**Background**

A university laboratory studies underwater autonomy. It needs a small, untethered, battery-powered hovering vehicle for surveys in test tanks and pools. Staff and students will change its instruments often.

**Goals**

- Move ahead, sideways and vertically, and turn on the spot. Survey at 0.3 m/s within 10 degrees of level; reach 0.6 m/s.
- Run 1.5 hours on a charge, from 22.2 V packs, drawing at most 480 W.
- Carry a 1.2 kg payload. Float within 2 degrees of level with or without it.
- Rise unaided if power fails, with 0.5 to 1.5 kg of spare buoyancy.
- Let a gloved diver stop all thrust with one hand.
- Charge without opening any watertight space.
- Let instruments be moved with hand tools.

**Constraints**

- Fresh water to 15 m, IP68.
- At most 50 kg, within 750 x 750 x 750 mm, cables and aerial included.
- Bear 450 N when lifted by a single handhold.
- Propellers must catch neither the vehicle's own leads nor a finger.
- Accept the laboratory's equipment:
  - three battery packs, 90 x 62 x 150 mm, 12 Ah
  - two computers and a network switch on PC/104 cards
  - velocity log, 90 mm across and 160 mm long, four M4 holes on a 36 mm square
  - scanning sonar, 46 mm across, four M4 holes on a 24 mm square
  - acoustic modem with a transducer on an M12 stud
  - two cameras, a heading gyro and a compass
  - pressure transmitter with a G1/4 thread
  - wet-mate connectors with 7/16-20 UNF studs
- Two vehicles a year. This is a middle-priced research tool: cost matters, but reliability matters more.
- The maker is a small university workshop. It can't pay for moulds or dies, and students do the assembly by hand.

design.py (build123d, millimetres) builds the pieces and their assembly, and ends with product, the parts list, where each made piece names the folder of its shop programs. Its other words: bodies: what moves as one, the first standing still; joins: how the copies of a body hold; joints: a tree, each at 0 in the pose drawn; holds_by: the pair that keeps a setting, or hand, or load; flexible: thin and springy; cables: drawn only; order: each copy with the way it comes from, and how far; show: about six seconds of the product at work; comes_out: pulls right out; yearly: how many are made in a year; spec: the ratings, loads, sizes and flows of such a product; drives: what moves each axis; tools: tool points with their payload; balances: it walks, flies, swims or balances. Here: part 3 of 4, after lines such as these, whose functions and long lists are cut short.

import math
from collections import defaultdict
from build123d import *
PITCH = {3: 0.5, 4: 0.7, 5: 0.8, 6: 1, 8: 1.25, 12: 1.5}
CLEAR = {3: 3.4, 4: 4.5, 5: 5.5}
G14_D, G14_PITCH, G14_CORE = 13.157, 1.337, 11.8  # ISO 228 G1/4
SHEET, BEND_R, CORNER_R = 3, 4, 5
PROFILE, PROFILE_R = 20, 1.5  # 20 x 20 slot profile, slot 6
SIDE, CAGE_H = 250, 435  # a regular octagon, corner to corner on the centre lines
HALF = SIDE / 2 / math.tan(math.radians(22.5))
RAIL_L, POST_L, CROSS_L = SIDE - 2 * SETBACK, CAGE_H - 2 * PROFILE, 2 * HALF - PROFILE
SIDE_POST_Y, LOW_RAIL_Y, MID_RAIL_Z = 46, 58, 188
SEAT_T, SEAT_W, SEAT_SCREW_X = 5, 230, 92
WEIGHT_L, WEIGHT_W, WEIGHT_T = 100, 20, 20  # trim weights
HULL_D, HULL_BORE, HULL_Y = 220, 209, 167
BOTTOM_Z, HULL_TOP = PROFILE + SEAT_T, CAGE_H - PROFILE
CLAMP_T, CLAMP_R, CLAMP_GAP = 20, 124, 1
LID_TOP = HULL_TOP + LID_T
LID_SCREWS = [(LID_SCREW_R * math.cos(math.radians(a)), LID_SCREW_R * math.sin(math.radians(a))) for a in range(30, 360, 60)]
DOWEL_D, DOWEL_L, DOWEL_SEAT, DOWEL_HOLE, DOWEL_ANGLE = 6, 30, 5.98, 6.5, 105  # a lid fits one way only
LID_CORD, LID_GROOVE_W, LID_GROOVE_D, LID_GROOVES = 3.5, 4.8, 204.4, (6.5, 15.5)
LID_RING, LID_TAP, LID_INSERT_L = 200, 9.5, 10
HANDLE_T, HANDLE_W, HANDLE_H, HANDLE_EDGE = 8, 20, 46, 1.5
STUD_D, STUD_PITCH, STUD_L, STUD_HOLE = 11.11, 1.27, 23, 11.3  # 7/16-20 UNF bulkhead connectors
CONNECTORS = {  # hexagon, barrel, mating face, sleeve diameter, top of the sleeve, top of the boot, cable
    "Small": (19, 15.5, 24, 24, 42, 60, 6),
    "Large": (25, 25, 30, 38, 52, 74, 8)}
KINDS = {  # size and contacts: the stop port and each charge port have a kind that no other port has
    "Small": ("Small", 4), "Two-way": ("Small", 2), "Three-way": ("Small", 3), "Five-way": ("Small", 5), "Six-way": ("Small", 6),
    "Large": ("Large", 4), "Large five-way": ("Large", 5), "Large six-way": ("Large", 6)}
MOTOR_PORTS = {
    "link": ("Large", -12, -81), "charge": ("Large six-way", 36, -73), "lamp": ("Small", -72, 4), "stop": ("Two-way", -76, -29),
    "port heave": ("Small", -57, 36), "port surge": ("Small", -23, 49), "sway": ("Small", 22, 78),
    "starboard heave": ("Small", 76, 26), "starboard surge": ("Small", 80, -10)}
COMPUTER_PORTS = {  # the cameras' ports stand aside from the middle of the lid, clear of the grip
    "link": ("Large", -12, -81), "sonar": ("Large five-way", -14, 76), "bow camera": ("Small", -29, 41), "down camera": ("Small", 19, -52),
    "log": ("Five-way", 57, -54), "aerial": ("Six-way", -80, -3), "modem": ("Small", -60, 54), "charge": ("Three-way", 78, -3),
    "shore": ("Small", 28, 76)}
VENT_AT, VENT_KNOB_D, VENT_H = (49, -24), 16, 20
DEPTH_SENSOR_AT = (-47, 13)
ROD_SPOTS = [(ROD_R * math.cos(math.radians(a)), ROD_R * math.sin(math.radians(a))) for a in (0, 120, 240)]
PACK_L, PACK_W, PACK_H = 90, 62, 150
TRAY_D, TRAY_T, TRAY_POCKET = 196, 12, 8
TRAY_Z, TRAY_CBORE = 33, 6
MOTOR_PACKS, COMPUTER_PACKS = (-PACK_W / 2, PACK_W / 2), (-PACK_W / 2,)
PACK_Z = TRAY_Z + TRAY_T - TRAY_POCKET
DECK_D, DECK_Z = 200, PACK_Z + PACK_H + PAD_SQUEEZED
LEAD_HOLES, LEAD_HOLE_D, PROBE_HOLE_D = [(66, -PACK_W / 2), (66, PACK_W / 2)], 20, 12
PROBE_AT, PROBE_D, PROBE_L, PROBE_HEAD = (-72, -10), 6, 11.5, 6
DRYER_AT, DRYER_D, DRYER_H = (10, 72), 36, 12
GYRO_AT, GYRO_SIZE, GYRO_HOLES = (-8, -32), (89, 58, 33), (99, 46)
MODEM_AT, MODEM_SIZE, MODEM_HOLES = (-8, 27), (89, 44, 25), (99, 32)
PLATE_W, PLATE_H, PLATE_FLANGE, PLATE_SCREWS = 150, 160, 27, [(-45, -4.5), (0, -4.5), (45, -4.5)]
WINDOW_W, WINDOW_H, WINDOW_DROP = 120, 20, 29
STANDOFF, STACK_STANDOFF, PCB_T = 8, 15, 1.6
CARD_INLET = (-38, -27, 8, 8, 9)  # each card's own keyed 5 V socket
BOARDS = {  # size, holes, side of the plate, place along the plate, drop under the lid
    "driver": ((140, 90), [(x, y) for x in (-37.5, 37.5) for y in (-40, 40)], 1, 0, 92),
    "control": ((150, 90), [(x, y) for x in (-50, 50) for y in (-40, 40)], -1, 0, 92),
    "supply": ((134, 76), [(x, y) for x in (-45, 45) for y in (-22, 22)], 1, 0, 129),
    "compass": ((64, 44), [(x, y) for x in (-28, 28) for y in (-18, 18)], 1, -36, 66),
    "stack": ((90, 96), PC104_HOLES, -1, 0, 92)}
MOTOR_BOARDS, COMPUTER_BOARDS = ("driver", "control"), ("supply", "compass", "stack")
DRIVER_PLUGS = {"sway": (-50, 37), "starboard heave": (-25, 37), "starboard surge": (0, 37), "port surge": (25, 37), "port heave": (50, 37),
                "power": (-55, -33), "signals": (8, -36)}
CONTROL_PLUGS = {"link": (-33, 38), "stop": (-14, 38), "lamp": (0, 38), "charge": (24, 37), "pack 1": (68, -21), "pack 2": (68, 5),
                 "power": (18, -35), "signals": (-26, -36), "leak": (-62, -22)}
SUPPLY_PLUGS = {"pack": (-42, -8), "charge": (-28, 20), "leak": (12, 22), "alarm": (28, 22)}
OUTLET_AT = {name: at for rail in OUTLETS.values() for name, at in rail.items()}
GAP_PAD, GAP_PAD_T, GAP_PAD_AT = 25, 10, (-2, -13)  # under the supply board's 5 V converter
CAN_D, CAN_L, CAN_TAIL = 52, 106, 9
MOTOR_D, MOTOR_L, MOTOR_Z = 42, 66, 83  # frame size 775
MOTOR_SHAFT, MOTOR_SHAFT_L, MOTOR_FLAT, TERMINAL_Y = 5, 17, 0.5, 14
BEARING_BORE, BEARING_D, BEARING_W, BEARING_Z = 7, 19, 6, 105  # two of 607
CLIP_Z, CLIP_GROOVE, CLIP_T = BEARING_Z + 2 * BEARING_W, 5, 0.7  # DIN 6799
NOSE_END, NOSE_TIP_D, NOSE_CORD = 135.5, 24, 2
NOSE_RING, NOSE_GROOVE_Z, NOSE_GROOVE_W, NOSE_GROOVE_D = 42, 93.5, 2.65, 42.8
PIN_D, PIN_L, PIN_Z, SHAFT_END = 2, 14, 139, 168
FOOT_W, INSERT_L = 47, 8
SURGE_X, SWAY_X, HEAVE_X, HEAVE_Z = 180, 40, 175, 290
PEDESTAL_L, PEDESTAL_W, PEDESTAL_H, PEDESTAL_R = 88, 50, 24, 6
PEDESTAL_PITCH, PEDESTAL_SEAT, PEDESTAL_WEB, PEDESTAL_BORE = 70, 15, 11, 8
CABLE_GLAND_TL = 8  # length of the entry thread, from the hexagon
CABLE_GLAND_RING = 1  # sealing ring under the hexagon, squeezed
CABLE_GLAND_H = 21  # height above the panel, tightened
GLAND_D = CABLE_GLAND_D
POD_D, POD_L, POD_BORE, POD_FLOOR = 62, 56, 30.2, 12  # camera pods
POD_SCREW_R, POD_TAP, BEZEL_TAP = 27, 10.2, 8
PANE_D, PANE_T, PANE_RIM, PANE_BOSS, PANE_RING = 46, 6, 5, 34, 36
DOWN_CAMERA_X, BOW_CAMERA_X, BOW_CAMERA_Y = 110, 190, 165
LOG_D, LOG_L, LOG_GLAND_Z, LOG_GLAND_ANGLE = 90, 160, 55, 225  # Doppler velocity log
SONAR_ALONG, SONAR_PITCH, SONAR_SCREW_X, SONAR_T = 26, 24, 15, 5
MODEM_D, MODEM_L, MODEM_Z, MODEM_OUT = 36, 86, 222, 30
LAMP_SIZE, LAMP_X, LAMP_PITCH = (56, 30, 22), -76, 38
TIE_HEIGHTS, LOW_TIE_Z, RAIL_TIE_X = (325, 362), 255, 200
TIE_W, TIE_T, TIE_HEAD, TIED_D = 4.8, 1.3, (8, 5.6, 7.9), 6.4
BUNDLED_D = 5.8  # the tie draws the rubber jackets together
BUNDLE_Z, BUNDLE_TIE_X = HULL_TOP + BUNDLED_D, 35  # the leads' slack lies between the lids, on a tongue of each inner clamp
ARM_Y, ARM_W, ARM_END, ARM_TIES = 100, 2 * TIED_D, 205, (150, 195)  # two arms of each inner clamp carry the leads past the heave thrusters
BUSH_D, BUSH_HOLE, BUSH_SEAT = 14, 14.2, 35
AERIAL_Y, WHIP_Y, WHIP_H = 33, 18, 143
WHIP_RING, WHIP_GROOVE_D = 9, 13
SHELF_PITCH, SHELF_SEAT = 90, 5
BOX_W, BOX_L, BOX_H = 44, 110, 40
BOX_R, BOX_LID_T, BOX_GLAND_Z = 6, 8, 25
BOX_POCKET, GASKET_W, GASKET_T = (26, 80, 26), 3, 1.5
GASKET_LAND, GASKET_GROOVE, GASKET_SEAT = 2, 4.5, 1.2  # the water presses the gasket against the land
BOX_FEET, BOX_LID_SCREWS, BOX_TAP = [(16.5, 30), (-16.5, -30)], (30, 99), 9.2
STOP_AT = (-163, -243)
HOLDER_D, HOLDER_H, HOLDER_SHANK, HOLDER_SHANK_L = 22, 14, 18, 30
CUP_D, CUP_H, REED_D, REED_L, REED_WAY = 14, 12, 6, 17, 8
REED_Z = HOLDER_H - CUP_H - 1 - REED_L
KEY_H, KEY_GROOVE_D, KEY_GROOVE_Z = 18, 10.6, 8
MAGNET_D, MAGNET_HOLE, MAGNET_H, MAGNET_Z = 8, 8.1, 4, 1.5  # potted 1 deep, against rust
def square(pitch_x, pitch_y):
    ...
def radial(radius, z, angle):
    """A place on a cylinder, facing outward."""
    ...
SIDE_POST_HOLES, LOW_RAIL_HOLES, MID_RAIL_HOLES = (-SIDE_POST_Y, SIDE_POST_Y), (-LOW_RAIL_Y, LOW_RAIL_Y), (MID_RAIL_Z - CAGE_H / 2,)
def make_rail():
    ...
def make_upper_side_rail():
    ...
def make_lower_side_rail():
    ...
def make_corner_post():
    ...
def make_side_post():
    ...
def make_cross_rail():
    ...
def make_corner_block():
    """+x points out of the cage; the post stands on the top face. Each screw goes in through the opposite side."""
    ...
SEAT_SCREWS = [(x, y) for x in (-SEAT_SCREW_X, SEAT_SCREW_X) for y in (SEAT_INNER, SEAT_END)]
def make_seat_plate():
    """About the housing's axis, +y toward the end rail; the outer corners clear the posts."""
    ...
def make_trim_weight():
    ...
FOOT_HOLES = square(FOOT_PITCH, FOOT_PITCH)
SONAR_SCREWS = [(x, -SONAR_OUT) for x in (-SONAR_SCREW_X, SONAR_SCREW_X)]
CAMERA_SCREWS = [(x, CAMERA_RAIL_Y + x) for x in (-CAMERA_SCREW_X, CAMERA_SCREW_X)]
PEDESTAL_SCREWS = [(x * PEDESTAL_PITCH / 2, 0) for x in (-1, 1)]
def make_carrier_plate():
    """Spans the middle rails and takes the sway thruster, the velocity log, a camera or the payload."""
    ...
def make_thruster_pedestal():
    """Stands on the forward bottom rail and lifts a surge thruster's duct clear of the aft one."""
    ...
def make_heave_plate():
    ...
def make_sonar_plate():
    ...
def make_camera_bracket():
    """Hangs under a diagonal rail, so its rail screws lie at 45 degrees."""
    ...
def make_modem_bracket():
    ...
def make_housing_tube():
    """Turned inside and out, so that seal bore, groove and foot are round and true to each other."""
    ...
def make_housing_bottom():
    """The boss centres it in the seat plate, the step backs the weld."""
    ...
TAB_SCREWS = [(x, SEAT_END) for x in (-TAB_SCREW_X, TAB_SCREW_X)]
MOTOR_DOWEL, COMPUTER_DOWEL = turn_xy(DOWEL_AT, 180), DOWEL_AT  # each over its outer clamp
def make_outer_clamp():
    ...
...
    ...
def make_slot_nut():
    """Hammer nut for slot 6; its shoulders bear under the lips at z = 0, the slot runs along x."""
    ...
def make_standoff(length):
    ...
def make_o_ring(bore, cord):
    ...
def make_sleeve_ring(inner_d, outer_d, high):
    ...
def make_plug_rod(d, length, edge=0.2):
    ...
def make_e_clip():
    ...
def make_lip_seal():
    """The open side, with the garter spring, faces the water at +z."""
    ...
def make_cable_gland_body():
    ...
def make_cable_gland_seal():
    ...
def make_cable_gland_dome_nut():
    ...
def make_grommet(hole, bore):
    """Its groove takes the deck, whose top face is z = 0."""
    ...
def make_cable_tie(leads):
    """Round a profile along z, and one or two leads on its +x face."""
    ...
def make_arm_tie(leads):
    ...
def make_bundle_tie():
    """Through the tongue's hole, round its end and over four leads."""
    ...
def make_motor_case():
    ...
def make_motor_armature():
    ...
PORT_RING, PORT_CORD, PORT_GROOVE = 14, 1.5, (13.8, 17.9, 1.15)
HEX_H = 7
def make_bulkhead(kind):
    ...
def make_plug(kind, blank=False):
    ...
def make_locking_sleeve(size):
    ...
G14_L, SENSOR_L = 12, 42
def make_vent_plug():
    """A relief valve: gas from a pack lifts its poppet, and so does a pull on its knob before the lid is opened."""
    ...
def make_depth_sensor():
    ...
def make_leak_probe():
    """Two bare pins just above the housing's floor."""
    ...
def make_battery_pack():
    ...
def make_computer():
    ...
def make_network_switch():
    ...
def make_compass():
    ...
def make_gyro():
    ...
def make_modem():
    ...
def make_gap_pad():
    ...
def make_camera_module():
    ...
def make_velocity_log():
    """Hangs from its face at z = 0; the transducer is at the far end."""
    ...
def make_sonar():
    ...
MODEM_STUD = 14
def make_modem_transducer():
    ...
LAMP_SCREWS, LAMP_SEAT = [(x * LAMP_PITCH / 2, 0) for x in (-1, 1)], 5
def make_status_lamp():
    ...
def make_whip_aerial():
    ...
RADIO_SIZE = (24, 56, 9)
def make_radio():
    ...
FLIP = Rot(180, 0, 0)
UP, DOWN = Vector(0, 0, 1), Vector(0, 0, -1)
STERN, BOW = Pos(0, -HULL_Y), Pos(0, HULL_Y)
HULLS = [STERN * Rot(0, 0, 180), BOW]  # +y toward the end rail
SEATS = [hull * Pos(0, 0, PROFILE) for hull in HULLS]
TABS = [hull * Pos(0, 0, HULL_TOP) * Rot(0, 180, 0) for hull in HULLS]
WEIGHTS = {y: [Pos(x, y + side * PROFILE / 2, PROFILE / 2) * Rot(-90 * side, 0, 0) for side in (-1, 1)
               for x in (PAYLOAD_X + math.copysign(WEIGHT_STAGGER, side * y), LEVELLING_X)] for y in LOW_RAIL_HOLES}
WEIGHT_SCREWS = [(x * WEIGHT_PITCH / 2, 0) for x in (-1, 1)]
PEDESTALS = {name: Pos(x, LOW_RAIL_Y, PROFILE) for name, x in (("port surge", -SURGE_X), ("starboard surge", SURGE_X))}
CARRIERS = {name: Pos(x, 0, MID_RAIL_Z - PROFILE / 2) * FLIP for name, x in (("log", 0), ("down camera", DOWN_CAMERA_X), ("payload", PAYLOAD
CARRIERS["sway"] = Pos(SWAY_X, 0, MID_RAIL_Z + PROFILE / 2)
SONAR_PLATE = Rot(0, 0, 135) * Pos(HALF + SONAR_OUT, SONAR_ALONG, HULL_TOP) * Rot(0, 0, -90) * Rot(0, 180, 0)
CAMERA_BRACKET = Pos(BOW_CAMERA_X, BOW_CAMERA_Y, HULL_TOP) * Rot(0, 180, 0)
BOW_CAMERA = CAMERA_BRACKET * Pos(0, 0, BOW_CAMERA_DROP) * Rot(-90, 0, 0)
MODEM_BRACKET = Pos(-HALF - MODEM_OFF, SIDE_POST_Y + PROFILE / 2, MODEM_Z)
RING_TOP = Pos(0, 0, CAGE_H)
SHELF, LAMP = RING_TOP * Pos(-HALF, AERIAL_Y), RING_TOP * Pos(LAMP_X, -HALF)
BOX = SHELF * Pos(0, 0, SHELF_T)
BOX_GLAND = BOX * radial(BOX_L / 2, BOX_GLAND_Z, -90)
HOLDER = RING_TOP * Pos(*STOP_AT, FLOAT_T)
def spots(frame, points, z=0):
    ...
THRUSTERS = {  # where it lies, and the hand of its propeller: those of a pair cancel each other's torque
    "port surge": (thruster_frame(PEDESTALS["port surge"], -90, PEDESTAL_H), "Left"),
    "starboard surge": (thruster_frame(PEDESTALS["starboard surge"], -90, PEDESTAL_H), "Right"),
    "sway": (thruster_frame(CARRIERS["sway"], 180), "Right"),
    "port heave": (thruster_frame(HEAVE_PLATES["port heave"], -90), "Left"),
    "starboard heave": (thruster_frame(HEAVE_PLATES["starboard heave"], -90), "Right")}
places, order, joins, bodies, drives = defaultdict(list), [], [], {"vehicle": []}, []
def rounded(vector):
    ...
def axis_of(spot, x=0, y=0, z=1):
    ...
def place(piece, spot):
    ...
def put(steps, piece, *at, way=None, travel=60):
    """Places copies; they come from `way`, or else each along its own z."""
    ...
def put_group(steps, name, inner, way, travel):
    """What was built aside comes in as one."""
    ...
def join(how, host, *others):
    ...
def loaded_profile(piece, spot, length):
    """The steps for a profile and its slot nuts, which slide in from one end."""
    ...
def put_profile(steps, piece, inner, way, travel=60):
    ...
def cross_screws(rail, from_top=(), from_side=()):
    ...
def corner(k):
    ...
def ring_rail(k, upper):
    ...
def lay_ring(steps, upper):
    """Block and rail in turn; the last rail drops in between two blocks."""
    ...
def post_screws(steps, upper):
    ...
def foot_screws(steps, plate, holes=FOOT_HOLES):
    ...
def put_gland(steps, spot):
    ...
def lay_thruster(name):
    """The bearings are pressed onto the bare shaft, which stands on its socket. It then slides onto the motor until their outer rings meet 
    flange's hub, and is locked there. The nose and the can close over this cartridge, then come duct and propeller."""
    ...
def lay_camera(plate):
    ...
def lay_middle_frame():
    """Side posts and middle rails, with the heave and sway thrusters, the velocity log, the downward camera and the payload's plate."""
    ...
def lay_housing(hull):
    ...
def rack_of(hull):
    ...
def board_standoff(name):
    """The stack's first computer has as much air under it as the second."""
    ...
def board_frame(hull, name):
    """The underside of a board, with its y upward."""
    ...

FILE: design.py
def lay_lid(hull, lid, ports, plate, boards, dowel, tray, packs):
    """Connectors go into the lid, then the rack is built down from it."""
    steps, rack, top, under = [], rack_of(hull), hull * Pos(0, 0, LID_TOP), hull * Pos(0, 0, HULL_TOP)
    holes, seated = [(x, y) for _, x, y in ports.values()], PORT_GROOVE[2] / 2
    join("press", *put(steps, lid, under), *put(steps, "Lid dowel", top * Pos(*dowel, -DOWEL_L)))
    for drop in LID_GROOVES[::-1]:
        put(steps, "Lid O-ring", under * Pos(0, 0, -drop), way=DOWN, travel=40)
    put(steps, "Port O-ring", *spots(top, [*holes, VENT_AT], seated))
    for kind in KINDS:
        put(steps, f"{kind} bulkhead", *[top * Pos(x, y) for k, x, y in ports.values() if k == kind])
    put(steps, "Bulkhead nut", *[spot * FLIP for spot in spots(under, holes)])
    put(steps, "Vent plug", top * Pos(*VENT_AT))
    if ports is COMPUTER_PORTS:
        put(steps, "Port O-ring", under * Pos(*DEPTH_SENSOR_AT, -seated) * FLIP)
        put(steps, "Depth sensor", under * Pos(*DEPTH_SENSOR_AT) * FLIP)
    put(steps, "Lid handle", rack * Pos(0, HANDLE_W / 2, LID_TOP) * Rot(90, 0, 0), way=UP)
    put(steps, "Button screw", *spots(rack, HANDLE_SCREWS, LID_TOP + HANDLE_T))
    sheet, = put(steps, plate, rack * Pos(0, PLATE_FLANGE / 2, HULL_TOP) * FLIP)
    put(steps, "Screw M5x10", *[spot * FLIP for spot in spots(rack, PLATE_SCREWS, HULL_TOP - SHEET)], travel=170)
    for name in boards:
        at, holes = board_frame(hull, name), BOARDS[name][1]
        put(steps, f"Standoff M3x{board_standoff(name)}", *spots(at, holes, -board_standoff(name)), travel=120)
        if name == "supply":
            join("glue", sheet, *put(steps, "Gap pad", at * Pos(*GAP_PAD_AT, -STANDOFF), travel=120))  # by its own adhesive
        for k, piece in enumerate({"stack": ("Computer", "Computer", "Network switch"), "compass": ("Compass",)}.get(name, (f"{name.title()} board",))):
            if k:
                put(steps, "Standoff M3x15", *spots(at, holes, PCB_T), travel=120)
                at *= Pos(0, 0, PCB_T + STACK_STANDOFF)
            put(steps, piece, at, travel=120)
        put(steps, "Screw M3x6", *spots(at, holes, PCB_T), travel=120)
    put(steps, "Upper rod", *spots(rack, ROD_SPOTS, DECK_Z + SHEET), way=DOWN)
    deck, on_deck = [], rack * Pos(0, 0, DECK_Z + SHEET)
    disc, = put(deck, "Rack deck", rack * Pos(0, 0, DECK_Z))
    join("snap", disc, *put(deck, "Large grommet", *spots(on_deck, LEAD_HOLES), travel=20), *put(deck, "Small grommet", on_deck * Pos(*PROBE_AT), travel=20))
    put(deck, "Desiccant", on_deck * Pos(*DRYER_AT))
    put(deck, "Screw M3x16", on_deck * Pos(*DRYER_AT, DRYER_H))
    if ports is COMPUTER_PORTS:
        put(deck, "Gyro", on_deck * Pos(*GYRO_AT))
        put(deck, "Modem", on_deck * Pos(*MODEM_AT))
        put(deck, "Screw M3x6", *spots(on_deck, GYRO_SCREWS + MODEM_FEET, SHEET))
    join("glue", disc, *put(deck, "Battery pad", rack * Pos(0, 0, DECK_Z) * FLIP))
    put_group(steps, f"deck under the {lid.lower()}", deck, DOWN, 80)
    put(steps, "Lower rod", *spots(rack, ROD_SPOTS, TRAY_Z + TRAY_T), way=DOWN)
    inner = []
    put(inner, tray, rack * Pos(0, 0, TRAY_Z))
    put(inner, "Leak probe", rack * Pos(*PROBE_AT, TRAY_Z + TRAY_T))
    for y in packs:
        put(inner, "Battery pack", rack * Pos(0, y, PACK_Z))
    put_group(steps, f"packs under the {lid.lower()}", inner, DOWN, 180)
    put(steps, "Screw M5x20", *[spot * FLIP for spot in spots(rack, ROD_SPOTS, TRAY_Z + TRAY_CBORE)])
    return steps


def lay_upper_ring():
    steps = []
    lay_ring(steps, upper=True)
    put(steps, "Camera bracket", CAMERA_BRACKET)
    put(steps, "Screw M5x8", *spots(CAMERA_BRACKET, CAMERA_SCREWS, SHEET))
    put_group(steps, "bow camera unit", lay_camera(BOW_CAMERA), axis_of(BOW_CAMERA), 180)
    foot_screws(steps, BOW_CAMERA)
    put(steps, "Sonar plate", SONAR_PLATE)
    put(steps, "Screw M5x10", *spots(SONAR_PLATE, SONAR_SCREWS, SONAR_T))
    put(steps, "Sonar", SONAR_PLATE * FLIP)
    foot_screws(steps, SONAR_PLATE * Pos(0, 0, SONAR_T) * FLIP, square(SONAR_PITCH, SONAR_PITCH))
    return steps


def lay_top_side():
    """Floats, stop switch, aerial and lamp."""
    for piece, side in (("Port float", -1), ("Starboard float", 1)):
        inner = []
        block, = put(inner, piece, RING_TOP)
        join("glue", block, *put(inner, "Float bush", *spots(RING_TOP, float_bolts(side)), travel=70))
        if side < 0:
            holder, = put(inner, "Stop holder", HOLDER)
            join("glue", block, holder)
            join("glue", holder, *put(inner, "Reed switch", HOLDER * Pos(0, 0, REED_Z), way=DOWN, travel=70))
        put_group(order, piece.lower() + " with bushes", inner, UP, 100)
        put(order, "Screw M5x40", *spots(RING_TOP, float_bolts(side), BUSH_SEAT), travel=80)
    put(order, "Aerial shelf", SHELF, travel=80)
    put(order, "Screw M5x10", *spots(SHELF, SHELF_SCREWS, SHELF_SEAT))
    inner = []
    box, = put(inner, "Aerial box", BOX)
    put_gland(inner, BOX_GLAND)
    join("glue", box, *put(inner, "Radio", BOX * Pos(0, 6, BOX_H - BOX_POCKET[2])))  # on foam tape
    put(inner, "Aerial gasket", BOX * Pos(0, 0, BOX_H - GASKET_SEAT))
    put(inner, "Aerial lid", BOX * Pos(0, 0, BOX_H))
    put(inner, "Screw M3x16", *spots(BOX, square(*BOX_LID_SCREWS), BOX_H + BOX_LID_T))
    put(inner, "Whip O-ring", BOX * Pos(0, WHIP_Y, BOX_H + BOX_LID_T + PORT_GROOVE[2] / 2))
    put(inner, "Whip aerial", BOX * Pos(0, WHIP_Y, BOX_H + BOX_LID_T))
    put_group(order, "aerial", inner, UP, 80)
    put(order, "Screw M4x20", *[spot * FLIP for spot in spots(SHELF, BOX_FEET)], travel=40)
    put(order, "Status lamp", LAMP)
    put(order, "Screw M5x10", *spots(LAMP, LAMP_SCREWS, LAMP_SEAT))
    inner, at = [], HOLDER * Pos(0, 0, HOLDER_H - CUP_H)
    key, = put(inner, "Stop key", at)
    magnet, = put(inner, "Stop magnet", at * Pos(0, 0, MAGNET_Z), way=DOWN)
    join("glue", key, magnet)
    bodies["stop key"] = [key, magnet, *put(inner, "Key O-ring", at * Pos(0, 0, KEY_GROOVE_Z), way=DOWN)]
    put_group(order, "stop key", inner, UP, 40)


def plug_piece(name, kind):
    """A shorting plug in its charge port switches a housing on."""
    size = KINDS[kind][0]
    return {"charge": f"{size} shorting plug", "shore": f"{size} dummy plug"}.get(name, f"{kind} plug")


lay_ring(order, upper=False)
for y, weights in WEIGHTS.items():
    low_rail = loaded_profile("Cross rail", Pos(0, y, PROFILE / 2), CROSS_L)
    put(low_rail, "Trim weight", *weights)
    put(low_rail, "Screw M5x25", *[spot for weight in weights for spot in spots(weight, WEIGHT_SCREWS, WEIGHT_T)])
    put_profile(order, "Cross rail", low_rail, UP)
for k in (0, 4):
    put(order, "Screw M5x25", *cross_screws(ring_rail(k, False), from_side=LOW_RAIL_HOLES))
for name, pedestal in PEDESTALS.items():
    surge = lay_thruster(name)
    put(surge, "Thruster pedestal", pedestal, way=DOWN)
    put(surge, "Screw M4x20", *[spot * FLIP for spot in spots(pedestal, FOOT_HOLES, PEDESTAL_H - PEDESTAL_WEB)])
    put_group(order, f"{name} unit", surge, UP, 120)
    put(order, "Screw M5x20", *spots(pedestal, PEDESTAL_SCREWS, PEDESTAL_SEAT), travel=120)
put(order, "Seat plate", *SEATS)
put(order, "Screw M5x10", *[spot for seat in SEATS for spot in spots(seat, SEAT_SCREWS, SEAT_T)])
put_group(order, "middle frame", lay_middle_frame(), UP, 100)
put(order, "Screw M5x25", *[spot for k in (0, 4) for spot in cross_screws(ring_rail(k, False), SIDE_POST_HOLES)])
for name, hull in zip(("motor", "computer"), HULLS):
    put_group(order, f"{name} housing", lay_housing(hull), UP, 420)
put(order, "Corner post", *[corner(k) * Pos(0, 0, CAGE_H / 2) * Rot(0, 0, 180) * Rot(0, -90, 0) for k in range(8)], way=UP, travel=420)
post_screws(order, upper=False)
put_group(order, "upper ring", lay_upper_ring(), UP, 120)
post_screws(order, upper=True)
put(order, "Screw M5x25", *[spot for k in (0, 4) for spot in cross_screws(ring_rail(k, True), SIDE_POST_HOLES)])
for hull, tab in zip(HULLS, TABS):
    order.append({"put": [place("Screw M5x25", spot) for spot in spots(tab, TAB_SCREWS, CLAMP_T)], "path": [[0, 0, -40], rounded(axis_of(hull, 0, 60, 0))]})
for hull, lid, ports, *rack_of_lid in (
        (STERN, "Motor lid", MOTOR_PORTS, "Driver plate", MOTOR_BOARDS, MOTOR_DOWEL, "Battery tray", MOTOR_PACKS),
        (BOW, "Computer lid", COMPUTER_PORTS, "Computer plate", COMPUTER_BOARDS, COMPUTER_DOWEL, "Computer tray", COMPUTER_PACKS)):
    put_group(order, lid.lower() + " with rack", lay_lid(hull, lid, ports, *rack_of_lid), UP, 450)
    put(order, "Screw M5x35", *spots(hull, LID_SCREWS, LID_TOP))
    for size in CONNECTORS:
        used = {name: hull * Pos(x, y, LID_TOP) for name, (kind, x, y) in ports.items() if KINDS[kind][0] == size}
        plugs = {name: plug_piece(name, ports[name][0]) for name in used}
        for piece in sorted(set(plugs.values())):
            put(order, piece, *[at for name, at in used.items() if plugs[name] == piece])
        put(order, f"{size} sleeve", *used.values(), travel=80)
lay_top_side()


def tie_to(profile, piece, *at, near=None):
    """Ties round the nearest copy of a profile or clamp."""
    k = min(range(len(places[profile])), key=lambda k: (places[profile][k].position - (near or at[0].position)).length)
    ties = [place(piece, spot) for spot in at]
    order.append({"put": ties, "in_place": "tied"})
    join("tie", f"{profile}-{k + 1}", *ties)


# The six leads that cross the middle bay are tied to the inner clamps' tongues and arms, down the side posts and along the middle rails: between
# two ties none is long enough to reach a heave thruster's mouth. A loop that stands free over the lids can at most come to lie on a grille.
for side, end, piece in ((-1, -1, "Cable tie"), (-1, 1, "Double cable tie"), (1, -1, "Double cable tie"), (1, 1, "Double cable tie")):
    heights = (*TIE_HEIGHTS, LOW_TIE_Z) if end < 0 else TIE_HEIGHTS
    tie_to("Side post", piece, *[Pos(side * HALF, end * SIDE_POST_Y, z) * Rot(0, 0, 90 + 90 * side) for z in heights])
for side, end in ((-1, 1), (1, 1), (1, -1)):
    tie_to("Cross rail", "Cable tie", Pos(side * RAIL_TIE_X, end * SIDE_POST_Y, MID_RAIL_Z) * Rot(0, -90, 0))
ALONG_X = Plane.YZ.location
for side, end, piece in ((-1, -1, "Arm tie"), (-1, 1, "Double arm tie"), (1, -1, "Double arm tie"), (1, 1, "Arm tie")):
    tie_to("Inner clamp", piece, *[Pos(side * x, end * ARM_Y, HULL_TOP) * ALONG_X for x in ARM_TIES])
for end in (-1, 1):
    tie_to("Inner clamp", "Bundle tie", Pos(-end * BUNDLE_TIE_X, 0, HULL_TOP) * ALONG_X, near=Vector(0, end * HULL_Y))


# ================================================================ cables
def cable(d, *corners, radius=None, finish="black rubber"):
    """A run through its corners, each of which is rounded; of several radii the last holds to the end."""
    points, radii = [Vector(*c) for c in corners], radius if isinstance(radius, tuple) else (radius or 4 * d,)
    ways = [(b - a).normalized() for a, b in zip(points, points[1:])]
    reach = [0, *[radii[min(k, len(radii) - 1)] * math.tan(math.radians(u.get_angle(v)) / 2) for k, (u, v) in enumerate(zip(ways, ways[1:]))], 0]
    fit = [min(1, (b - a).length / (p + q + 1e-9)) for a, b, p, q in zip(points, points[1:], reach, reach[1:])]
    through = [(points[0], ways[0])]
    for k in range(1, len(ways)):
        r = reach[k] * min(fit[k - 1], fit[k])
        through += [(points[k] - ways[k - 1] * r, ways[k - 1]), (points[k] + ways[k] * r, ways[k])]
    through.append((points[-1], ways[-1]))
    kept = [b for a, b in zip([None, *through], through) if a is None or (b[0] - a[0]).length > 1]
    return {"d": d, "finish": finish, "through": [["vehicle", rounded(p), rounded(way)] for p, way in kept]}


def point(frame, x=0, y=0, z=0):
    return tuple((frame * Pos(x, y, z)).position)


def from_plug(hull, name, rise):
    kind, x, y = (MOTOR_PORTS if hull is STERN else COMPUTER_PORTS)[name]
    return [point(hull, x, y, LID_TOP + CONNECTORS[KINDS[kind][0]][2] + 1), point(hull, x, y, rise)]


def into_gland(gland, lead_in=20, depth=0):
    return [point(gland, z=CABLE_GLAND_H + lead_in), point(gland, z=-depth)]


def into_thruster(name, lead_in=20):
    return into_gland(THRUSTERS[name][0] * FLIP, lead_in, MOTOR_Z - MOTOR_L)


def into_camera(plate):
    return into_gland(plate * Pos(0, 0, SHEET) * FLIP, 24, POD_FLOOR)


def through_bundle(way, y, z, start, end):
    """Along x in one of the bundle's four lanes, over both tongues."""
    return [(way * x, y * BUNDLED_D / 2, BUNDLE_Z + z * BUNDLED_D / 2) for x in (-start, -BUNDLE_TIE_X, BUNDLE_TIE_X, end)]


def along_arm(side, end, lane):
    """Wide of a heave thruster's mouth on an inner clamp's arm, and on under the float; lane -1 or 1 where two leads share it."""
    return [(side * x, end * (ARM_Y + lane * TIED_D / 2), HULL_TOP + TIED_D / 2) for x in (120 - 3 * lane, *ARM_TIES, 240 + 8 * lane)]


def down_post(side, end, lane, foot):
    """On a side post's inner face; lane -1 or 1 where two leads share it."""
    x, y = side * (HALF - PROFILE / 2 - TIED_D / 2), end * (SIDE_POST_Y + lane * TIED_D / 2)
    return [(x, y, 400 - 10 * lane), (x, y, foot)]


def along_rail(side, end, lane, to):
    """Down a side post, then inward on top of its middle rail."""
    z = MID_RAIL_Z + PROFILE / 2 + TIED_D / 2
    return [*down_post(side, end, lane, z), (side * 240, end * SIDE_POST_Y, z), (side * to, end * SIDE_POST_Y, z)]


def into_log(lead_in):
    return [point(CARRIERS["log"] * radial(LOG_D / 2 + 17, SHEET + LOG_GLAND_Z, LOG_GLAND_ANGLE), z=z) for z in (lead_in, 0)]


def from_tail(hull, name, drop=WINDOW_DROP):
    """Down from a bulkhead connector to the height of the board plate's window."""
    _, x, y = (MOTOR_PORTS if hull is STERN else COMPUTER_PORTS)[name]
    return [point(hull, x, y, LID_TOP - STUD_L), point(hull, x, y, HULL_TOP - drop)]


def from_above(hull, board, x, y, z=PCB_T, out=32):
    """Down in front of a board and into its plug."""
    at = board_frame(hull, board)
    return [point(at, x, BOARDS[board][4] - WINDOW_DROP, z + out), point(at, x, y, z + out), point(at, x, y, z)]


def into_board(hull, board, plug, out=32):
    at = board_frame(hull, board)
    return [point(at, *plug, PCB_T + out), point(at, *plug, PCB_T)]


def from_pack(hull, k):
    x, y = LEAD_HOLES[k]
    return [point(rack_of(hull), *p) for p in ((PACK_L / 2, y, DECK_Z - 30), (x, y, DECK_Z - 30), (x, y, DECK_Z + 30))]


def from_probe(hull):
    return [point(rack_of(hull), *PROBE_AT, z) for z in (TRAY_Z + TRAY_T + PROBE_HEAD, DECK_Z + 40)]


def in_rack(hull, *points):
    return [point(rack_of(hull), *p) for p in points]


def into_header(x, card):
    """Down into the ports along a computer's upper edge."""
    return [point(board_frame(BOW, "stack"), x, y, card * CARD_PITCH + CARD_PORT_Z) for y in (BOARDS["stack"][4] - WINDOW_DROP, 45)]


def into_side(side, y, card, out=20):
    """Into the ports along a card's side."""
    return [point(board_frame(BOW, "stack"), side * x, y, card * CARD_PITCH + CARD_PORT_Z) for x in (42 + out, 42)]


def from_outlet(name, out):
    return into_board(BOW, "supply", OUTLET_AT[name], out)[::-1]


def to_card(name, card):
    """From its own outlet, under the plate and up into a card's power socket."""
    x, y = -OUTLET_AT[name][0], PLATE_FLANGE / 2 - SHEET - STACK_STANDOFF - card * CARD_PITCH - CARD_PORT_Z
    return [*from_outlet(name, 22), *in_rack(BOW, (x, 45, OVER_GYRO), (x, y, OVER_GYRO), (-62, y, OVER_GYRO)), *into_side(-1, CARD_INLET[1], card)]


def from_depth_sensor(drop):
    return [point(BOW, *DEPTH_SENSOR_AT, HULL_TOP - SENSOR_L - z) for z in (0, drop)]


def into_modem(x, rise):
    top = DECK_Z + SHEET + MODEM_SIZE[2]
    return in_rack(BOW, *[(MODEM_AT[0] + x, MODEM_AT[1] + 8, z) for z in (top + rise, top)])


def wire(d, *corners):
    return cable(d, *corners, radius=3.3 * d, finish="grey plastic")


CARD_PITCH, CARD_PORT_Z = PCB_T + STACK_STANDOFF, 6.5
UNDER_PLATE, GYRO_TOP = HULL_TOP - PLATE_H - 14, DECK_Z + SHEET + GYRO_SIZE[2]
OVER_GYRO = GYRO_TOP + 5

outside_cables = [
    cable(6, *from_plug(STERN, "port heave", 514), (-106, -102, 514), *along_arm(-1, -1, 0), *down_post(-1, -1, 0, 228), (-HEAVE_X - 42, 0, 192),
          *into_thruster("port heave", 22), radius=20),
    cable(6, *from_plug(STERN, "starboard heave", 524), (122, -128, 524), *along_arm(1, -1, 1), *down_post(1, -1, -1, 228), (HEAVE_X + 42, 0, 192),
          *into_thruster("starboard heave", 22), radius=20),
    cable(6, *from_plug(STERN, "sway", 512), (-40, -52, 512), (-74, -28, 462), *through_bundle(1, -1, 1, 74, 88), *along_arm(1, -1, -1),
          *along_rail(1, -1, 1, 138), *into_thruster("sway", 22), radius=20),
    cable(6, *from_plug(STERN, "port surge", 526), (30, -56, 526), (68, -46, 426), *through_bundle(-1, -1, -1, 68, 92), *along_arm(-1, 1, -1),
          *down_post(-1, 1, 1, 290), (-SURGE_X, 165, 170), *into_thruster("port surge", 30), radius=20),
    cable(6, *from_plug(STERN, "starboard surge", 550), (128, -258, 550), (128, -258, 384), (245, -100, 384), (272, -30, 388), *down_post(1, 1, -1, 305),
          (250, 50, 265), (SURGE_X, 165, 170), *into_thruster("starboard surge", 30), radius=(45, 45, 30, 30, 24)),
    cable(5, *from_plug(STERN, "lamp", 530), (LAMP_X, -262, 530), point(LAMP, 0, 40, 11), point(LAMP, 0, LAMP_SIZE[1] / 2, 11), radius=24),
    cable(4, *from_plug(STERN, "stop", 510), (-128, -230, 510), (-128, -230, 405), (*STOP_AT, 405), point(HOLDER, z=REED_Z)),
    cable(8, *from_plug(STERN, "link", 536), (38, -185, 536), (62, -70, 514), (30, -5, 476), (10, 30, 536), *from_plug(BOW, "link", 536)[::-1], radius=28),
    cable(7, *from_plug(BOW, "sonar", 575), (-108, 272, 575), (-108, 272, 372), point(SONAR_PLATE, z=43), point(SONAR_PLATE, z=12), radius=48),
    cable(6, *from_plug(BOW, "bow camera", 574), (130, 205, 574), (132, 205, 378), (150, 118, 367), *into_camera(BOW_CAMERA), radius=58),
    cable(6, *from_plug(BOW, "down camera", 514), (24, 56, 500), (-70, 40, 466), *through_bundle(1, 1, 1, 74, 88), *along_arm(1, 1, 0),
          *along_rail(1, 1, 1, 150), (DOWN_CAMERA_X, 44, 220), *into_camera(CARRIERS["down camera"]), radius=20),
    cable(6, *from_plug(BOW, "log", 514), (76, 62, 514), (68, 46, 426), *through_bundle(-1, 1, -1, 68, 86), *along_arm(-1, 1, 1), *along_rail(-1, 1, -1, 178),
          (-150, 72, 201), (-130, 76, 124), *into_log(36), radius=20),
    cable(4, *from_plug(BOW, "aerial", 515), (-130, 125, 515), (-130, 125, 429), (-262, 112, 429), (-280, -20, 424), (-282, -57, 424), (-282, -57, 455),
          *into_gland(BOX_GLAND, 13, 36), point(BOX, 0, -6, BOX_H - BOX_POCKET[2] + RADIO_SIZE[2]), radius=13),
    cable(6, *from_plug(BOW, "modem", 525), (-130, 215, 525), (-130, 215, 380), (-280, 88, 380), point(MODEM_BRACKET, 0, MODEM_OUT, 90),
          point(MODEM_BRACKET, 0, MODEM_OUT, MODEM_STUD), radius=30)]
inside_cables = [
    *[wire(3, *from_tail(STERN, name), *from_above(STERN, "driver", *DRIVER_PLUGS[name])) for name in THRUSTERS],
    *[wire(3, *from_tail(STERN, name), *from_above(STERN, "control", *CONTROL_PLUGS[name])) for name in ("link", "lamp", "charge")],
    wire(3, *from_tail(STERN, "stop"), *in_rack(STERN, (-45, 22, HULL_TOP - WINDOW_DROP)), *from_above(STERN, "control", *CONTROL_PLUGS["stop"])),
    wire(6, *from_pack(STERN, 0), *into_board(STERN, "control", CONTROL_PLUGS["pack 1"], 42)),
    wire(6, *from_pack(STERN, 1), *in_rack(STERN, (54, -55, UNDER_PLATE)), *into_board(STERN, "control", CONTROL_PLUGS["pack 2"], 54)),
    *[wire(d, *into_board(STERN, "control", CONTROL_PLUGS[name], 40)[::-1],
           *in_rack(STERN, (CONTROL_PLUGS[name][0], -39, UNDER_PLATE - 10), (-DRIVER_PLUGS[name][0], 63, UNDER_PLATE - 10)),
           *into_board(STERN, "driver", DRIVER_PLUGS[name], 40)) for name, d in (("power", 6), ("signals", 4))],
    wire(2, *from_probe(STERN), *into_board(STERN, "control", CONTROL_PLUGS["leak"])),
    # the computer housing's supply
    wire(4, *from_pack(BOW, 0), *in_rack(BOW, (68, 50, 218), (56, 58, 250)), *into_board(BOW, "supply", SUPPLY_PLUGS["pack"])),
    wire(2, *from_probe(BOW), *in_rack(BOW, (-72, 58, 226), (-12, 66, 226)), *into_board(BOW, "supply", SUPPLY_PLUGS["leak"], 43)),
    wire(3, *from_tail(BOW, "charge"), *from_above(BOW, "supply", *SUPPLY_PLUGS["charge"])),
    wire(3, *into_board(BOW, "supply", SUPPLY_PLUGS["alarm"], 22)[::-1], *in_rack(BOW, (-87, 36, 320)), *into_side(-1, -3, 0, 45)),
    # 24 V
    wire(3, *from_outlet("sonar", 42), *in_rack(BOW, (38, 67, 350)), from_tail(BOW, "sonar")[0]),
    wire(3, *from_outlet("log", 20), *in_rack(BOW, (10, 43, 380), (17, 22, 380), (17, -40, 380)), *from_tail(BOW, "log", 35)[::-1]),
    wire(3, *from_outlet("modem", 32), *in_rack(BOW, (-34, 55, 236)), *into_modem(-34, 17)),
    # 12 V
    wire(2, *from_outlet("bow camera", 42), *in_rack(BOW, (-62, 64, 336), (4, 50, 346)), from_tail(BOW, "bow camera")[0]),
    wire(2, *from_outlet("down camera", 16), *in_rack(BOW, (-80, 36, 287), (-80, -30, 379)), *from_tail(BOW, "down camera", 36)[::-1]),
    wire(2, *from_outlet("depth sensor", 26), *in_rack(BOW, (-46, 56, 277), (-46, 50, 331), (-28, 40, 334)), from_depth_sensor(0)[0]),
    # 5 V
    *[wire(3, *to_card(name, card)) for card, name in enumerate(("computer 1", "computer 2", "network switch"))],
    wire(2, *from_outlet("gyro", 18), *in_rack(BOW, (47, 41, 238), (47, -14, 238), (32, -14, 238), (32, -14, GYRO_TOP))),
    wire(2, *from_outlet("compass", 20), *in_rack(BOW, (-52, 43, 270), (-52, 38, 324), (-52, 44, 334)),
         *[point(board_frame(BOW, "compass"), 16, 0, PCB_T + z) for z in (21, 7)]),
    wire(2, *from_outlet("radio", 24), *in_rack(BOW, (-72, 50, 275), (-72, 50, 350), (-63, 49, 380)), from_tail(BOW, "aerial")[0]),
    # the first computer's ports
    *[wire(3, *from_tail(BOW, name), *into_header(x, 0)) for name, x in (("link", -22), ("log", 4))],
    wire(2, *[point(board_frame(BOW, "compass"), 0, 17, PCB_T + z) for z in (6, 18)], *in_rack(BOW, (-50, 36, 366), (-50, 36, 386)), *into_header(-14, 0)),
    wire(2, *from_depth_sensor(13), *in_rack(BOW, (-6, 40, 360), (-6, 40, 386)), *into_header(-6, 0)),
    wire(3, *in_rack(BOW, *[(GYRO_AT[0] + 20, GYRO_AT[1], z) for z in (GYRO_TOP, 256)], (62, -11, 262)), *into_side(1, -3, 0)),
    # the second computer's ports, and the modem's transducer
    *[wire(3, *from_tail(BOW, name, 23), *into_header(x, 1)) for name, x in (("sonar", 22), ("bow camera", 12), ("down camera", -12))],
    wire(3, *into_modem(41, 12)[::-1], *in_rack(BOW, (60, 30, 231), (74, -28, 244)), *into_side(1, -14, 1, 32)),
    wire(3, from_tail(BOW, "modem")[0], *in_rack(BOW, (-11, 80, 234), (-26, 58, 234)), *into_modem(-18, 15)),
    # Ethernet
    *[wire(3, *from_tail(BOW, name, 22), *in_rack(BOW, (2 * x, 20, HULL_TOP - 22), (x, -74, HULL_TOP - 22)),
           *from_above(BOW, "stack", x, 37, 2 * CARD_PITCH + PCB_T + 13, 22)[1:]) for name, x in (("aerial", -18), ("shore", 20))],
    *[wire(2.5, *into_side(1, y, card, 14)[::-1], *into_side(1, y, 2, 14)) for card, y in ((0, 22), (1, 10))],
    # in the thrusters and the aerial box
    *[wire(1.5, point(at, 0, 0, CAN_TAIL), point(at, 0, 0, MOTOR_Z - MOTOR_L - 3), point(at, 0, y, MOTOR_Z - MOTOR_L - 3))
      for at, _ in THRUSTERS.values() for y in (-TERMINAL_Y, TERMINAL_Y)],
    wire(2, point(BOX, 0, WHIP_Y, BOX_H), point(BOX, 0, WHIP_Y, BOX_H - BOX_POCKET[2] + RADIO_SIZE[2]))]


def copies(piece, shape):
    return [spot * shape for spot in places[piece]]


if __name__ == "__main__":
    assembly = Compound(children=[
        *copies("Rail", make_rail()),  # Rail
        *copies("Upper side rail", make_upper_side_rail()),  # Upper side rail
        *copies("Lower side rail", make_lower_side_rail()),  # Lower side rail
        *copies("Corner post", make_corner_post()),  # Corner post
        *copies("Side post", make_side_post()),  # Side post
        *copies("Cross rail", make_cross_rail()),  # Cross rail
        *copies("Corner block", make_corner_block()),  # Corner block
        *copies("Housing tube", make_housing_tube()),  # Housing tube
        *copies("Housing bottom", make_housing_bottom()),  # Housing bottom
        *copies("Motor can", make_motor_can()),  # Motor can
        *copies("Thruster nose", make_thruster_nose()),  # Thruster nose
        *copies("Camera body", make_camera_body()),  # Camera body
        *copies("Motor lid", make_motor_lid()),  # Motor lid
        *copies("Computer lid", make_computer_lid()),  # Computer lid
        *copies("Motor flange", make_motor_flange()),  # Motor flange
        *copies("Upper rod", make_upper_rod()),  # Upper rod
        *copies("Lower rod", make_lower_rod()),  # Lower rod
        *copies("Seat plate", make_seat_plate()),  # Seat plate
        *copies("Carrier plate", make_carrier_plate()),  # Carrier plate
        *copies("Heave plate", make_heave_plate()),  # Heave plate
        *copies("Sonar plate", make_sonar_plate()),  # Sonar plate
        *copies("Camera bracket", make_camera_bracket()),  # Camera bracket
        *copies("Modem bracket", make_modem_bracket()),  # Modem bracket
        *copies("Camera bezel", make_camera_bezel()),  # Camera bezel
        *copies("Rack deck", make_rack_deck()),  # Rack deck
        *copies("Driver plate", make_driver_plate()),  # Driver plate
        *copies("Computer plate", make_computer_plate()),  # Computer plate
        *copies("Propeller shaft", make_propeller_shaft()),  # Propeller shaft
        *copies("Trim weight", make_trim_weight()),  # Trim weight
        *copies("Lid handle", make_lid_handle()),  # Lid handle
        *copies("Outer clamp", make_outer_clamp()),  # Outer clamp
        *copies("Inner clamp", make_inner_clamp()),  # Inner clamp
        *copies("Thruster pedestal", make_thruster_pedestal()),  # Thruster pedestal
        *copies("Battery tray", make_battery_tray()),  # Battery tray
        *copies("Computer tray", make_computer_tray()),  # Computer tray
        *copies("Aerial lid", make_aerial_lid()),  # Aerial lid
        *copies("Stop key", make_stop_key()),  # Stop key
        *copies("Aerial box", make_aerial_box()),  # Aerial box
        *copies("Aerial shelf", make_aerial_shelf()),  # Aerial shelf
        *copies("Float bush", make_float_bush()),  # Float bush
        *copies("Stop holder", make_stop_holder()),  # Stop holder
        *copies("Duct", make_duct()),  # Duct
        *copies("Right propeller", make_right_propeller()),  # Right propeller
        *copies("Left propeller", make_left_propeller()),  # Left propeller
        *copies("Duct guard", make_duct_guard()),  # Duct guard
        *copies("Camera pane", make_camera_pane()),  # Camera pane
        *copies("Port float", make_port_float()),  # Port float
        *copies("Starboard float", make_starboard_float()),  # Starboard float
        *copies("Battery pad", make_battery_pad()),  # Battery pad
        *copies("Aerial gasket", make_aerial_gasket()),  # Aerial gasket
        *copies("Driver board", make_driver_board()),  # Driver board
        *copies("Control board", make_control_board()),  # Control board
        *copies("Supply board", make_supply_board()),  # Supply board
        *copies("Screw M3x6", make_cap_screw(3, 6)),  # Screw M3x6
        *copies("Screw M3x10", make_cap_screw(3, 10)),  # Screw M3x10
        *copies("Screw M3x16", make_cap_screw(3, 16)),  # Screw M3x16
        *copies("Screw M4x10", make_cap_screw(4, 10)),  # Screw M4x10
        *copies("Screw M4x12", make_cap_screw(4, 12)),  # Screw M4x12
        *copies("Screw M4x20", make_cap_screw(4, 20)),  # Screw M4x20
        *copies("Screw M5x8", make_cap_screw(5, 8)),  # Screw M5x8
        *copies("Screw M5x10", make_cap_screw(5, 10)),  # Screw M5x10
        *copies("Button screw", make_button_screw()),  # Button screw
        *copies("Screw M5x20", make_cap_screw(5, 20)),  # Screw M5x20
        *copies("Screw M5x25", make_cap_screw(5, 25)),  # Screw M5x25
        *copies("Screw M5x30", make_cap_screw(5, 30)),  # Screw M5x30
        *copies("Screw M5x35", make_cap_screw(5, 35)),  # Screw M5x35
        *copies("Screw M5x40", make_cap_screw(5, 40)),  # Screw M5x40
        *copies("Duct screw", make_duct_screw()),  # Duct screw
        *copies("Set screw", make_set_screw()),  # Set screw
        *copies("Propeller nut", make_propeller_nut()),  # Propeller nut
        *copies("Transducer nut", make_thin_nut(12, 18, 6)),  # Transducer nut
        *copies("Drive pin", make_plug_rod(PIN_D, PIN_L)),  # Drive pin
        *copies("Lid dowel", make_plug_rod(DOWEL_D, DOWEL_L, 0.6)),  # Lid dowel
        *copies("Duct insert", make_insert(4, INSERT_L)),  # Duct insert
        *copies("Lid insert", make_insert(5, LID_INSERT_L)),  # Lid insert
        *copies("E-clip", make_e_clip()),  # E-clip
        *copies("Bearing inner ring", make_sleeve_ring(BEARING_BORE, 10.8, BEARING_W)),  # Bearing inner ring
        *copies("Bearing outer ring", make_sleeve_ring(11.4, BEARING_D, BEARING_W)),  # Bearing outer ring
        *copies("Stop magnet", make_plug_rod(MAGNET_D, MAGNET_H)),  # Stop magnet
        *copies("Gland body", make_cable_gland_body()),  # Gland body
        *copies("Gland seal", make_cable_gland_seal()),  # Gland seal
        *copies("Gland dome nut", make_cable_gland_dome_nut()),  # Gland dome nut
        *copies("Large grommet", make_grommet(LEAD_HOLE_D, 15)),  # Large grommet
        *copies("Small grommet", make_grommet(PROBE_HOLE_D, 8)),  # Small grommet
        *copies("Cable tie", make_cable_tie(1)),  # Cable tie
        *copies("Double cable tie", make_cable_tie(2)),  # Double cable tie
        *copies("Arm tie", make_arm_tie(1)),  # Arm tie
        *copies("Double arm tie", make_arm_tie(2)),  # Double arm tie
        *copies("Bundle tie", make_bundle_tie()),  # Bundle tie
        *copies("Lid O-ring", make_o_ring(LID_GROOVE_D, LID_CORD)),  # Lid O-ring
        *copies("Nose O-ring", make_o_ring(NOSE_GROOVE_D, NOSE_CORD)),  # Nose O-ring
        *copies("Pane O-ring", make_o_ring(PANE_RING, 2)),  # Pane O-ring
        *copies("Port O-ring", make_o_ring(PORT_RING, PORT_CORD)),  # Port O-ring
        *copies("Whip O-ring", make_o_ring(WHIP_RING, PORT_CORD)),  # Whip O-ring
        *copies("Key O-ring", make_o_ring(10.5, 2)),  # Key O-ring
        *copies("Slot nut", make_slot_nut()),  # Slot nut
        *copies("Bulkhead nut", make_thin_nut(STUD_D, 16, 4)),  # Bulkhead nut
        *copies("Standoff M3x8", make_standoff(STANDOFF)),  # Standoff M3x8
        *copies("Standoff M3x15", make_standoff(STACK_STANDOFF)),  # Standoff M3x15
        *copies("Lip seal", make_lip_seal()),  # Lip seal
        *copies("Motor case", make_motor_case()),  # Motor case
        *copies("Motor armature", make_motor_armature()),  # Motor armature
        *copies("Small bulkhead", make_bulkhead("Small")),  # Small bulkhead
        *copies("Small plug", make_plug("Small")),  # Small plug
        *copies("Small shorting plug", make_plug("Three-way", blank=True)),  # Small shorting plug
        *copies("Small dummy plug", make_plug("Small", blank=True)),  # Small dummy plug
        *copies("Small sleeve", make_locking_sleeve("Small")),  # Small sleeve
        *copies("Two-way bulkhead", make_bulkhead("Two-way")),  # Two-way bulkhead
        *copies("Two-way plug", make_plug("Two-way")),  # Two-way plug
        *copies("Three-way bulkhead", make_bulkhead("Three-way")),  # Three-way bulkhead
        *copies("Five-way bulkhead", make_bulkhead("Five-way")),  # Five-way bulkhead
        *copies("Five-way plug", make_plug("Five-way")),  # Five-way plug
        *copies("Six-way bulkhead", make_bulkhead("Six-way")),  # Six-way bulkhead
        *copies("Six-way plug", make_plug("Six-way")),  # Six-way plug
        *copies("Large bulkhead", make_bulkhead("Large")),  # Large bulkhead
        *copies("Large plug", make_plug("Large")),  # Large plug
        *copies("Large five-way bulkhead", make_bulkhead("Large five-way")),  # Large five-way bulkhead
        *copies("Large five-way plug", make_plug("Large five-way")),  # Large five-way plug
        *copies("Large six-way bulkhead", make_bulkhead("Large six-way")),  # Large six-way bulkhead
        *copies("Large shorting plug", make_plug("Large six-way", blank=True)),  # Large shorting plug
        *copies("Large sleeve", make_locking_sleeve("Large")),  # Large sleeve
        *copies("Vent plug", make_vent_plug()),  # Vent plug
        *copies("Depth sensor", make_depth_sensor()),  # Depth sensor
        *copies("Battery pack", make_battery_pack()),  # Battery pack
        *copies("Computer", make_computer()),  # Computer
        *copies("Network switch", make_network_switch()),  # Network switch
        *copies("Compass", make_compass()),  # Compass
        *copies("Gyro", make_gyro()),  # Gyro
        *copies("Modem", make_modem()),  # Modem
        *copies("Gap pad", make_gap_pad()),  # Gap pad
        *copies("Radio", make_radio()),  # Radio
        *copies("Whip aerial", make_whip_aerial()),  # Whip aerial
        *copies("Camera module", make_camera_module()),  # Camera module
        *copies("Velocity log", make_velocity_log()),  # Velocity log
        *copies("Sonar", make_sonar()),  # Sonar
        *copies("Modem transducer", make_modem_transducer()),  # Modem transducer
        *copies("Status lamp", make_status_lamp()),  # Status lamp
        *copies("Reed switch", make_plug_rod(REED_D, REED_L)),  # Reed switch
        *copies("Leak probe", make_leak_probe()),  # Leak probe
        *copies("Desiccant", make_sleeve_ring(CLEAR[3], DRYER_D, DRYER_H)),  # Desiccant
    ])


# ================================================================ product
ALU, PROFILE_ALU, SHEET_ALU, STAINLESS = "aluminium 6061-T6", "aluminium 6063-T6", "aluminium 5052-H32", "stainless steel 316"
BRIGHT, BLACK_ALU = "anodised aluminium", "black anodised"


def made(material, finish, *names, **more):
    return {name: {"folder": name.lower().replace(" ", "_"), "material": material, "finish": finish, **more} for name in names}


def unit(name, material, finish, grams, *threads):
    return {"bought": name, "material": material, "finish": finish, "grams": grams, **({"threads": list(threads)} if threads else {})}


def thread(male, d, pitch, start, end, x=0, y=0):
    return {"male": male, "d": d, "pitch": pitch, "from": [x, y, start], "to": [x, y, end]}


def a4(name):
    return {"bought": name, "material": STAINLESS, "finish": "stainless steel"}


def nitrile(bore, cord):
    return {"bought": f"ORING {bore}x{cord}", "material": "rubber NBR", "finish": "black rubber"}


CONNECTOR_SERIES = {"Small": ("micro", 42, 16, 9), "Large": ("standard", 80, 45, 32)}  # name; grams of bulkhead, plug and sleeve


def connector_pieces(port, kind):
    size, contacts = KINDS[kind]
    (series, *grams), (_, barrel, face) = CONNECTOR_SERIES[size], CONNECTORS[size][:3]
    rating = f"{contacts} contacts of {5 if size == 'Small' and contacts > 4 else 10} A"
    plug = {"charge": "shorting plug", "shore": "dummy plug"}.get(port, "cable plug")
    return {
        f"{kind} bulkhead": unit(f"{series} wet-mate bulkhead connector, 7/16-20 UNF, {rating}", "brass", "brass", grams[0],
                                 thread(True, STUD_D, STUD_PITCH, -2, -STUD_L), thread(True, barrel, 1.27, HEX_H + 1, face)),
        plug_piece(port, kind): unit(f"{series} wet-mate {plug}, {rating}", "rubber CR", "black rubber", grams[1]),
        f"{size} sleeve": unit(f"{series} locking sleeve", "acetal (POM)", "#d22d3c plastic", grams[2], thread(False, barrel, 1.27, HEX_H + 2, face))}


GLAND = "cable gland M12 x 1.5, cable 3.5 to 7 mm, nylon, IP68"
MOTOR = "brushed DC motor 775, 24 V, 4000 rpm, 0.15 N m, 4 A"
SCREWS = [(3, 6), (3, 10), (3, 16), (4, 10), (4, 12), (4, 20), (5, 8), (5, 10), (5, 20), (5, 25), (5, 30), (5, 35), (5, 40)]

product = {
    "name": "Twin-housing hovering underwater vehicle",
    "yearly": 2,
    "pieces": {
        **made(PROFILE_ALU, BRIGHT, "Rail", "Upper side rail", "Lower side rail", "Corner post", "Side post", "Cross rail"),
        **made(ALU, BLACK_ALU, "Corner block", "Housing tube", "Housing bottom", "Motor can", "Thruster nose", "Camera body", "Lid handle", "Aerial lid"),
        **made(ALU, BRIGHT, "Motor lid", "Computer lid", "Heave plate"),
        **made(ALU, "aluminium", "Motor flange", "Upper rod", "Lower rod"),
        **made(SHEET_ALU, BRIGHT, "Seat plate", "Carrier plate", "Sonar plate", "Camera bracket", "Modem bracket"),
        **made(SHEET_ALU, BLACK_ALU, "Camera bezel"),
        **made(SHEET_ALU, "aluminium", "Rack deck", "Driver plate", "Computer plate"),
        **made(STAINLESS, "stainless steel", "Propeller shaft", "Trim weight"),
        **made("acetal (POM)", "black plastic", "Outer clamp", "Inner clamp", "Thruster pedestal"),
        **made("HDPE", "white plastic", "Battery tray"),
        **made("PVC", "#d22d3c plastic", "Stop key"),
        **made("PVC", "#c8281e plastic", "Aerial box"),
        **made("PVC", "#dcdc0a plastic", "Aerial shelf", "Float bush"),
        **made("PVC", "white plastic", "Stop holder"),
        **made("PA12", "black plastic", "Duct", "Right propeller", "Left propeller", "Duct guard"),
        **made("acrylic", "clear", "Camera pane"),
        **made("foam", "#dcdc0a paint", "Port float", "Starboard float"),  # rigid closed-cell buoyancy foam under an epoxy skin
        **made("foam", "dark grey foam", "Battery pad"),
        **made("silicone", "black rubber", "Aerial gasket"),  # 40 Shore A, squeezed by a fifth
        **made("FR4", "green", "Driver board", "Control board", "Supply board"),
        **made("HDPE", "white plastic", "Computer tray"),
        **{f"Screw M{d}x{length}": a4(f"ISO4762 M{d}x{length}") for d, length in SCREWS},
        "Button screw": a4("ISO7380 M5x16"),
        "Duct screw": a4("ISO10642 M3x12"),
        "Set screw": a4("ISO4026 M3x4"),
        "Propeller nut": a4("ISO7040 M5"),  # it locks itself, and is run up only until the hub has no play on the pin
        "Transducer nut": a4("ISO4035 M12"),
        "Drive pin": a4(f"ISO2338 {PIN_D}x{PIN_L}"),
        "Lid dowel": a4(f"ISO2338 {DOWEL_D}x{DOWEL_L}"),
        "Duct insert": a4(f"INSERT M4x{INSERT_L}"),
        "Lid insert": a4(f"INSERT M5x{LID_INSERT_L}"),
        "E-clip": {"bought": f"DIN6799 {CLIP_GROOVE}"},
        "Bearing inner ring": {"bought": "BEARING 607"},
        "Bearing outer ring": {"bought": "BEARING 607"},
        "Stop magnet": {"bought": f"MAGNET {MAGNET_D}x{MAGNET_H}"},
        "Gland body": unit(GLAND, "PA6", "black plastic", 2, thread(True, GLAND_D, PITCH[GLAND_D], CABLE_GLAND_RING, CABLE_GLAND_RING - CABLE_GLAND_TL)),
        "Gland seal": unit(GLAND, "rubber", "black rubber", 0.6),
        "Gland dome nut": unit(GLAND, "PA6", "black plastic", 1.3),
        "Large grommet": unit(f"open grommet, hole {LEAD_HOLE_D}, sheet {SHEET}", "rubber", "black rubber", 2.2),
        "Small grommet": unit(f"open grommet, hole {PROBE_HOLE_D}, sheet {SHEET}", "rubber", "black rubber", 1.1),
        **{name: {**unit(f"black nylon cable tie, {TIE_W} wide, 200 long, cut back", "PA6", "black plastic", grams), "flexible": True}
           for name, grams in (("Cable tie", 1.2), ("Double cable tie", 1.2), ("Arm tie", 1), ("Double arm tie", 1), ("Bundle tie", 1.1))},
        "Lid O-ring": nitrile(LID_RING, LID_CORD),  # greased, and stretched 2 % in its groove
        "Nose O-ring": nitrile(NOSE_RING, NOSE_CORD),  # likewise
        "Pane O-ring": nitrile(PANE_RING, 2),
        "Port O-ring": nitrile(PORT_RING, PORT_CORD),
        "Whip O-ring": nitrile(WHIP_RING, PORT_CORD),
        "Key O-ring": nitrile(10.5, 2),
        "Slot nut": unit("hammer nut for profile 20, slot 6, M5, stainless", STAINLESS, "stainless steel", 1, thread(False, 5, PITCH[5], 1.3, -3.1)),
        "Bulkhead nut": unit("bulkhead connector nut 7/16-20 UNF", "brass", "brass", 4, thread(False, STUD_D, STUD_PITCH, 0, 4)),
        **{f"Standoff M3x{length}": unit(f"brass board spacer M3, {length} long, with a 6 mm stud", "brass", "brass", grams,
                                         thread(True, 3, PITCH[3], -0.75, -6), thread(False, 3, PITCH[3], length, length - 6))
           for length, grams in ((STANDOFF, 1.8), (STACK_STANDOFF, 3.3))},
        "Lip seal": unit("rotary shaft seal 6 x 16 x 7, pressure type, nitrile, stainless spring, 3 bar, packed with marine grease", "rubber NBR", "black rubber", 2.7),
        "Motor case": unit(MOTOR, "steel", "zinc steel", 235, *[thread(False, 4, PITCH[4], MOTOR_Z, MOTOR_Z - 5.5, x, y) for x, y in MOTOR_SCREWS]),
        "Motor armature": unit(MOTOR, "steel", "copper", 115),
        **{name: entry for ports in (MOTOR_PORTS, COMPUTER_PORTS) for port, (kind, _, _) in ports.items()
           for name, entry in connector_pieces(port, kind).items()},
        "Vent plug": unit("subsea pressure relief valve G1/4, bore 6, opens at 0.3 bar, with manual vent", STAINLESS, "stainless steel", 40,
                          thread(True, G14_D, G14_PITCH, -2, -G14_L)),
        "Depth sensor": unit("pressure transmitter G1/4, 0 to 3 bar, 12 V", STAINLESS, "stainless steel", 110, thread(True, G14_D, G14_PITCH, -2, -G14_L)),
        "Battery pack": unit("lithium polymer battery pack 22.2 V 12 Ah 40 A, with protection board and thermistor", "plastic", "blue plastic", 1600),
        "Computer": unit("PC/104 computer module, non-stackthrough, with power socket, video capture, Ethernet, four RS-232 ports, analogue inputs "
                         "and flash disk, 5 V 8 W", "FR4", "green", 170),
        "Network switch": unit("PC/104 Ethernet switch module, stand-alone, non-stackthrough, with power socket, 5 V 2 W", "FR4", "green", 85),
        "Compass": unit("tilt-compensated compass module, 5 V 0.1 W", "FR4", "green", 15),
        "Gyro": unit("fibre-optic heading gyro, 5 V 3 W", "aluminium", "gold anodised aluminium", 270),
        "Modem": unit("acoustic modem with power amplifier, matching transformer and receiver, RS-232, 24 V 8 W", "aluminium", "black anodised", 150),
        "Gap pad": unit(f"soft thermal gap pad {GAP_PAD} x {GAP_PAD} x {GAP_PAD_T}, 3 W/m K, insulating, self-adhesive", "silicone", "grey rubber", 18),
        "Radio": unit("2.4 GHz wireless bridge module, 5 V 1.5 W", "FR4", "green", 15),
        "Whip aerial": unit("sealed 2.4 GHz whip aerial, M8 stud", "plastic", "black plastic", 22, thread(True, 8, PITCH[8], 0, -BOX_LID_T)),
        "Camera module": unit("colour camera module with lens, 12 V 1 W", "plastic", "black plastic", 40),
        "Velocity log": unit("Doppler velocity log, 24 V 4 W", "aluminium", "grey paint", 1400,
                             *[thread(False, 4, PITCH[4], 0, POD_TAP, x, y) for x, y in FOOT_HOLES]),
        "Sonar": unit("miniature scanning sonar, 24 V 4 W", "aluminium", "black plastic", 240,
                      *[thread(False, 4, PITCH[4], 0, POD_TAP, x, y) for x, y in square(SONAR_PITCH, SONAR_PITCH)]),
        "Modem transducer": unit("piezo transducer of the acoustic modem, 25 kHz, M12 stud", "plastic", "black plastic", 170, thread(True, 12, 1.75, 0, MODEM_STUD)),
        "Status lamp": unit("potted LED status lamp, 24 V 1 W", "plastic", "#8cd2e6 plastic", 42),
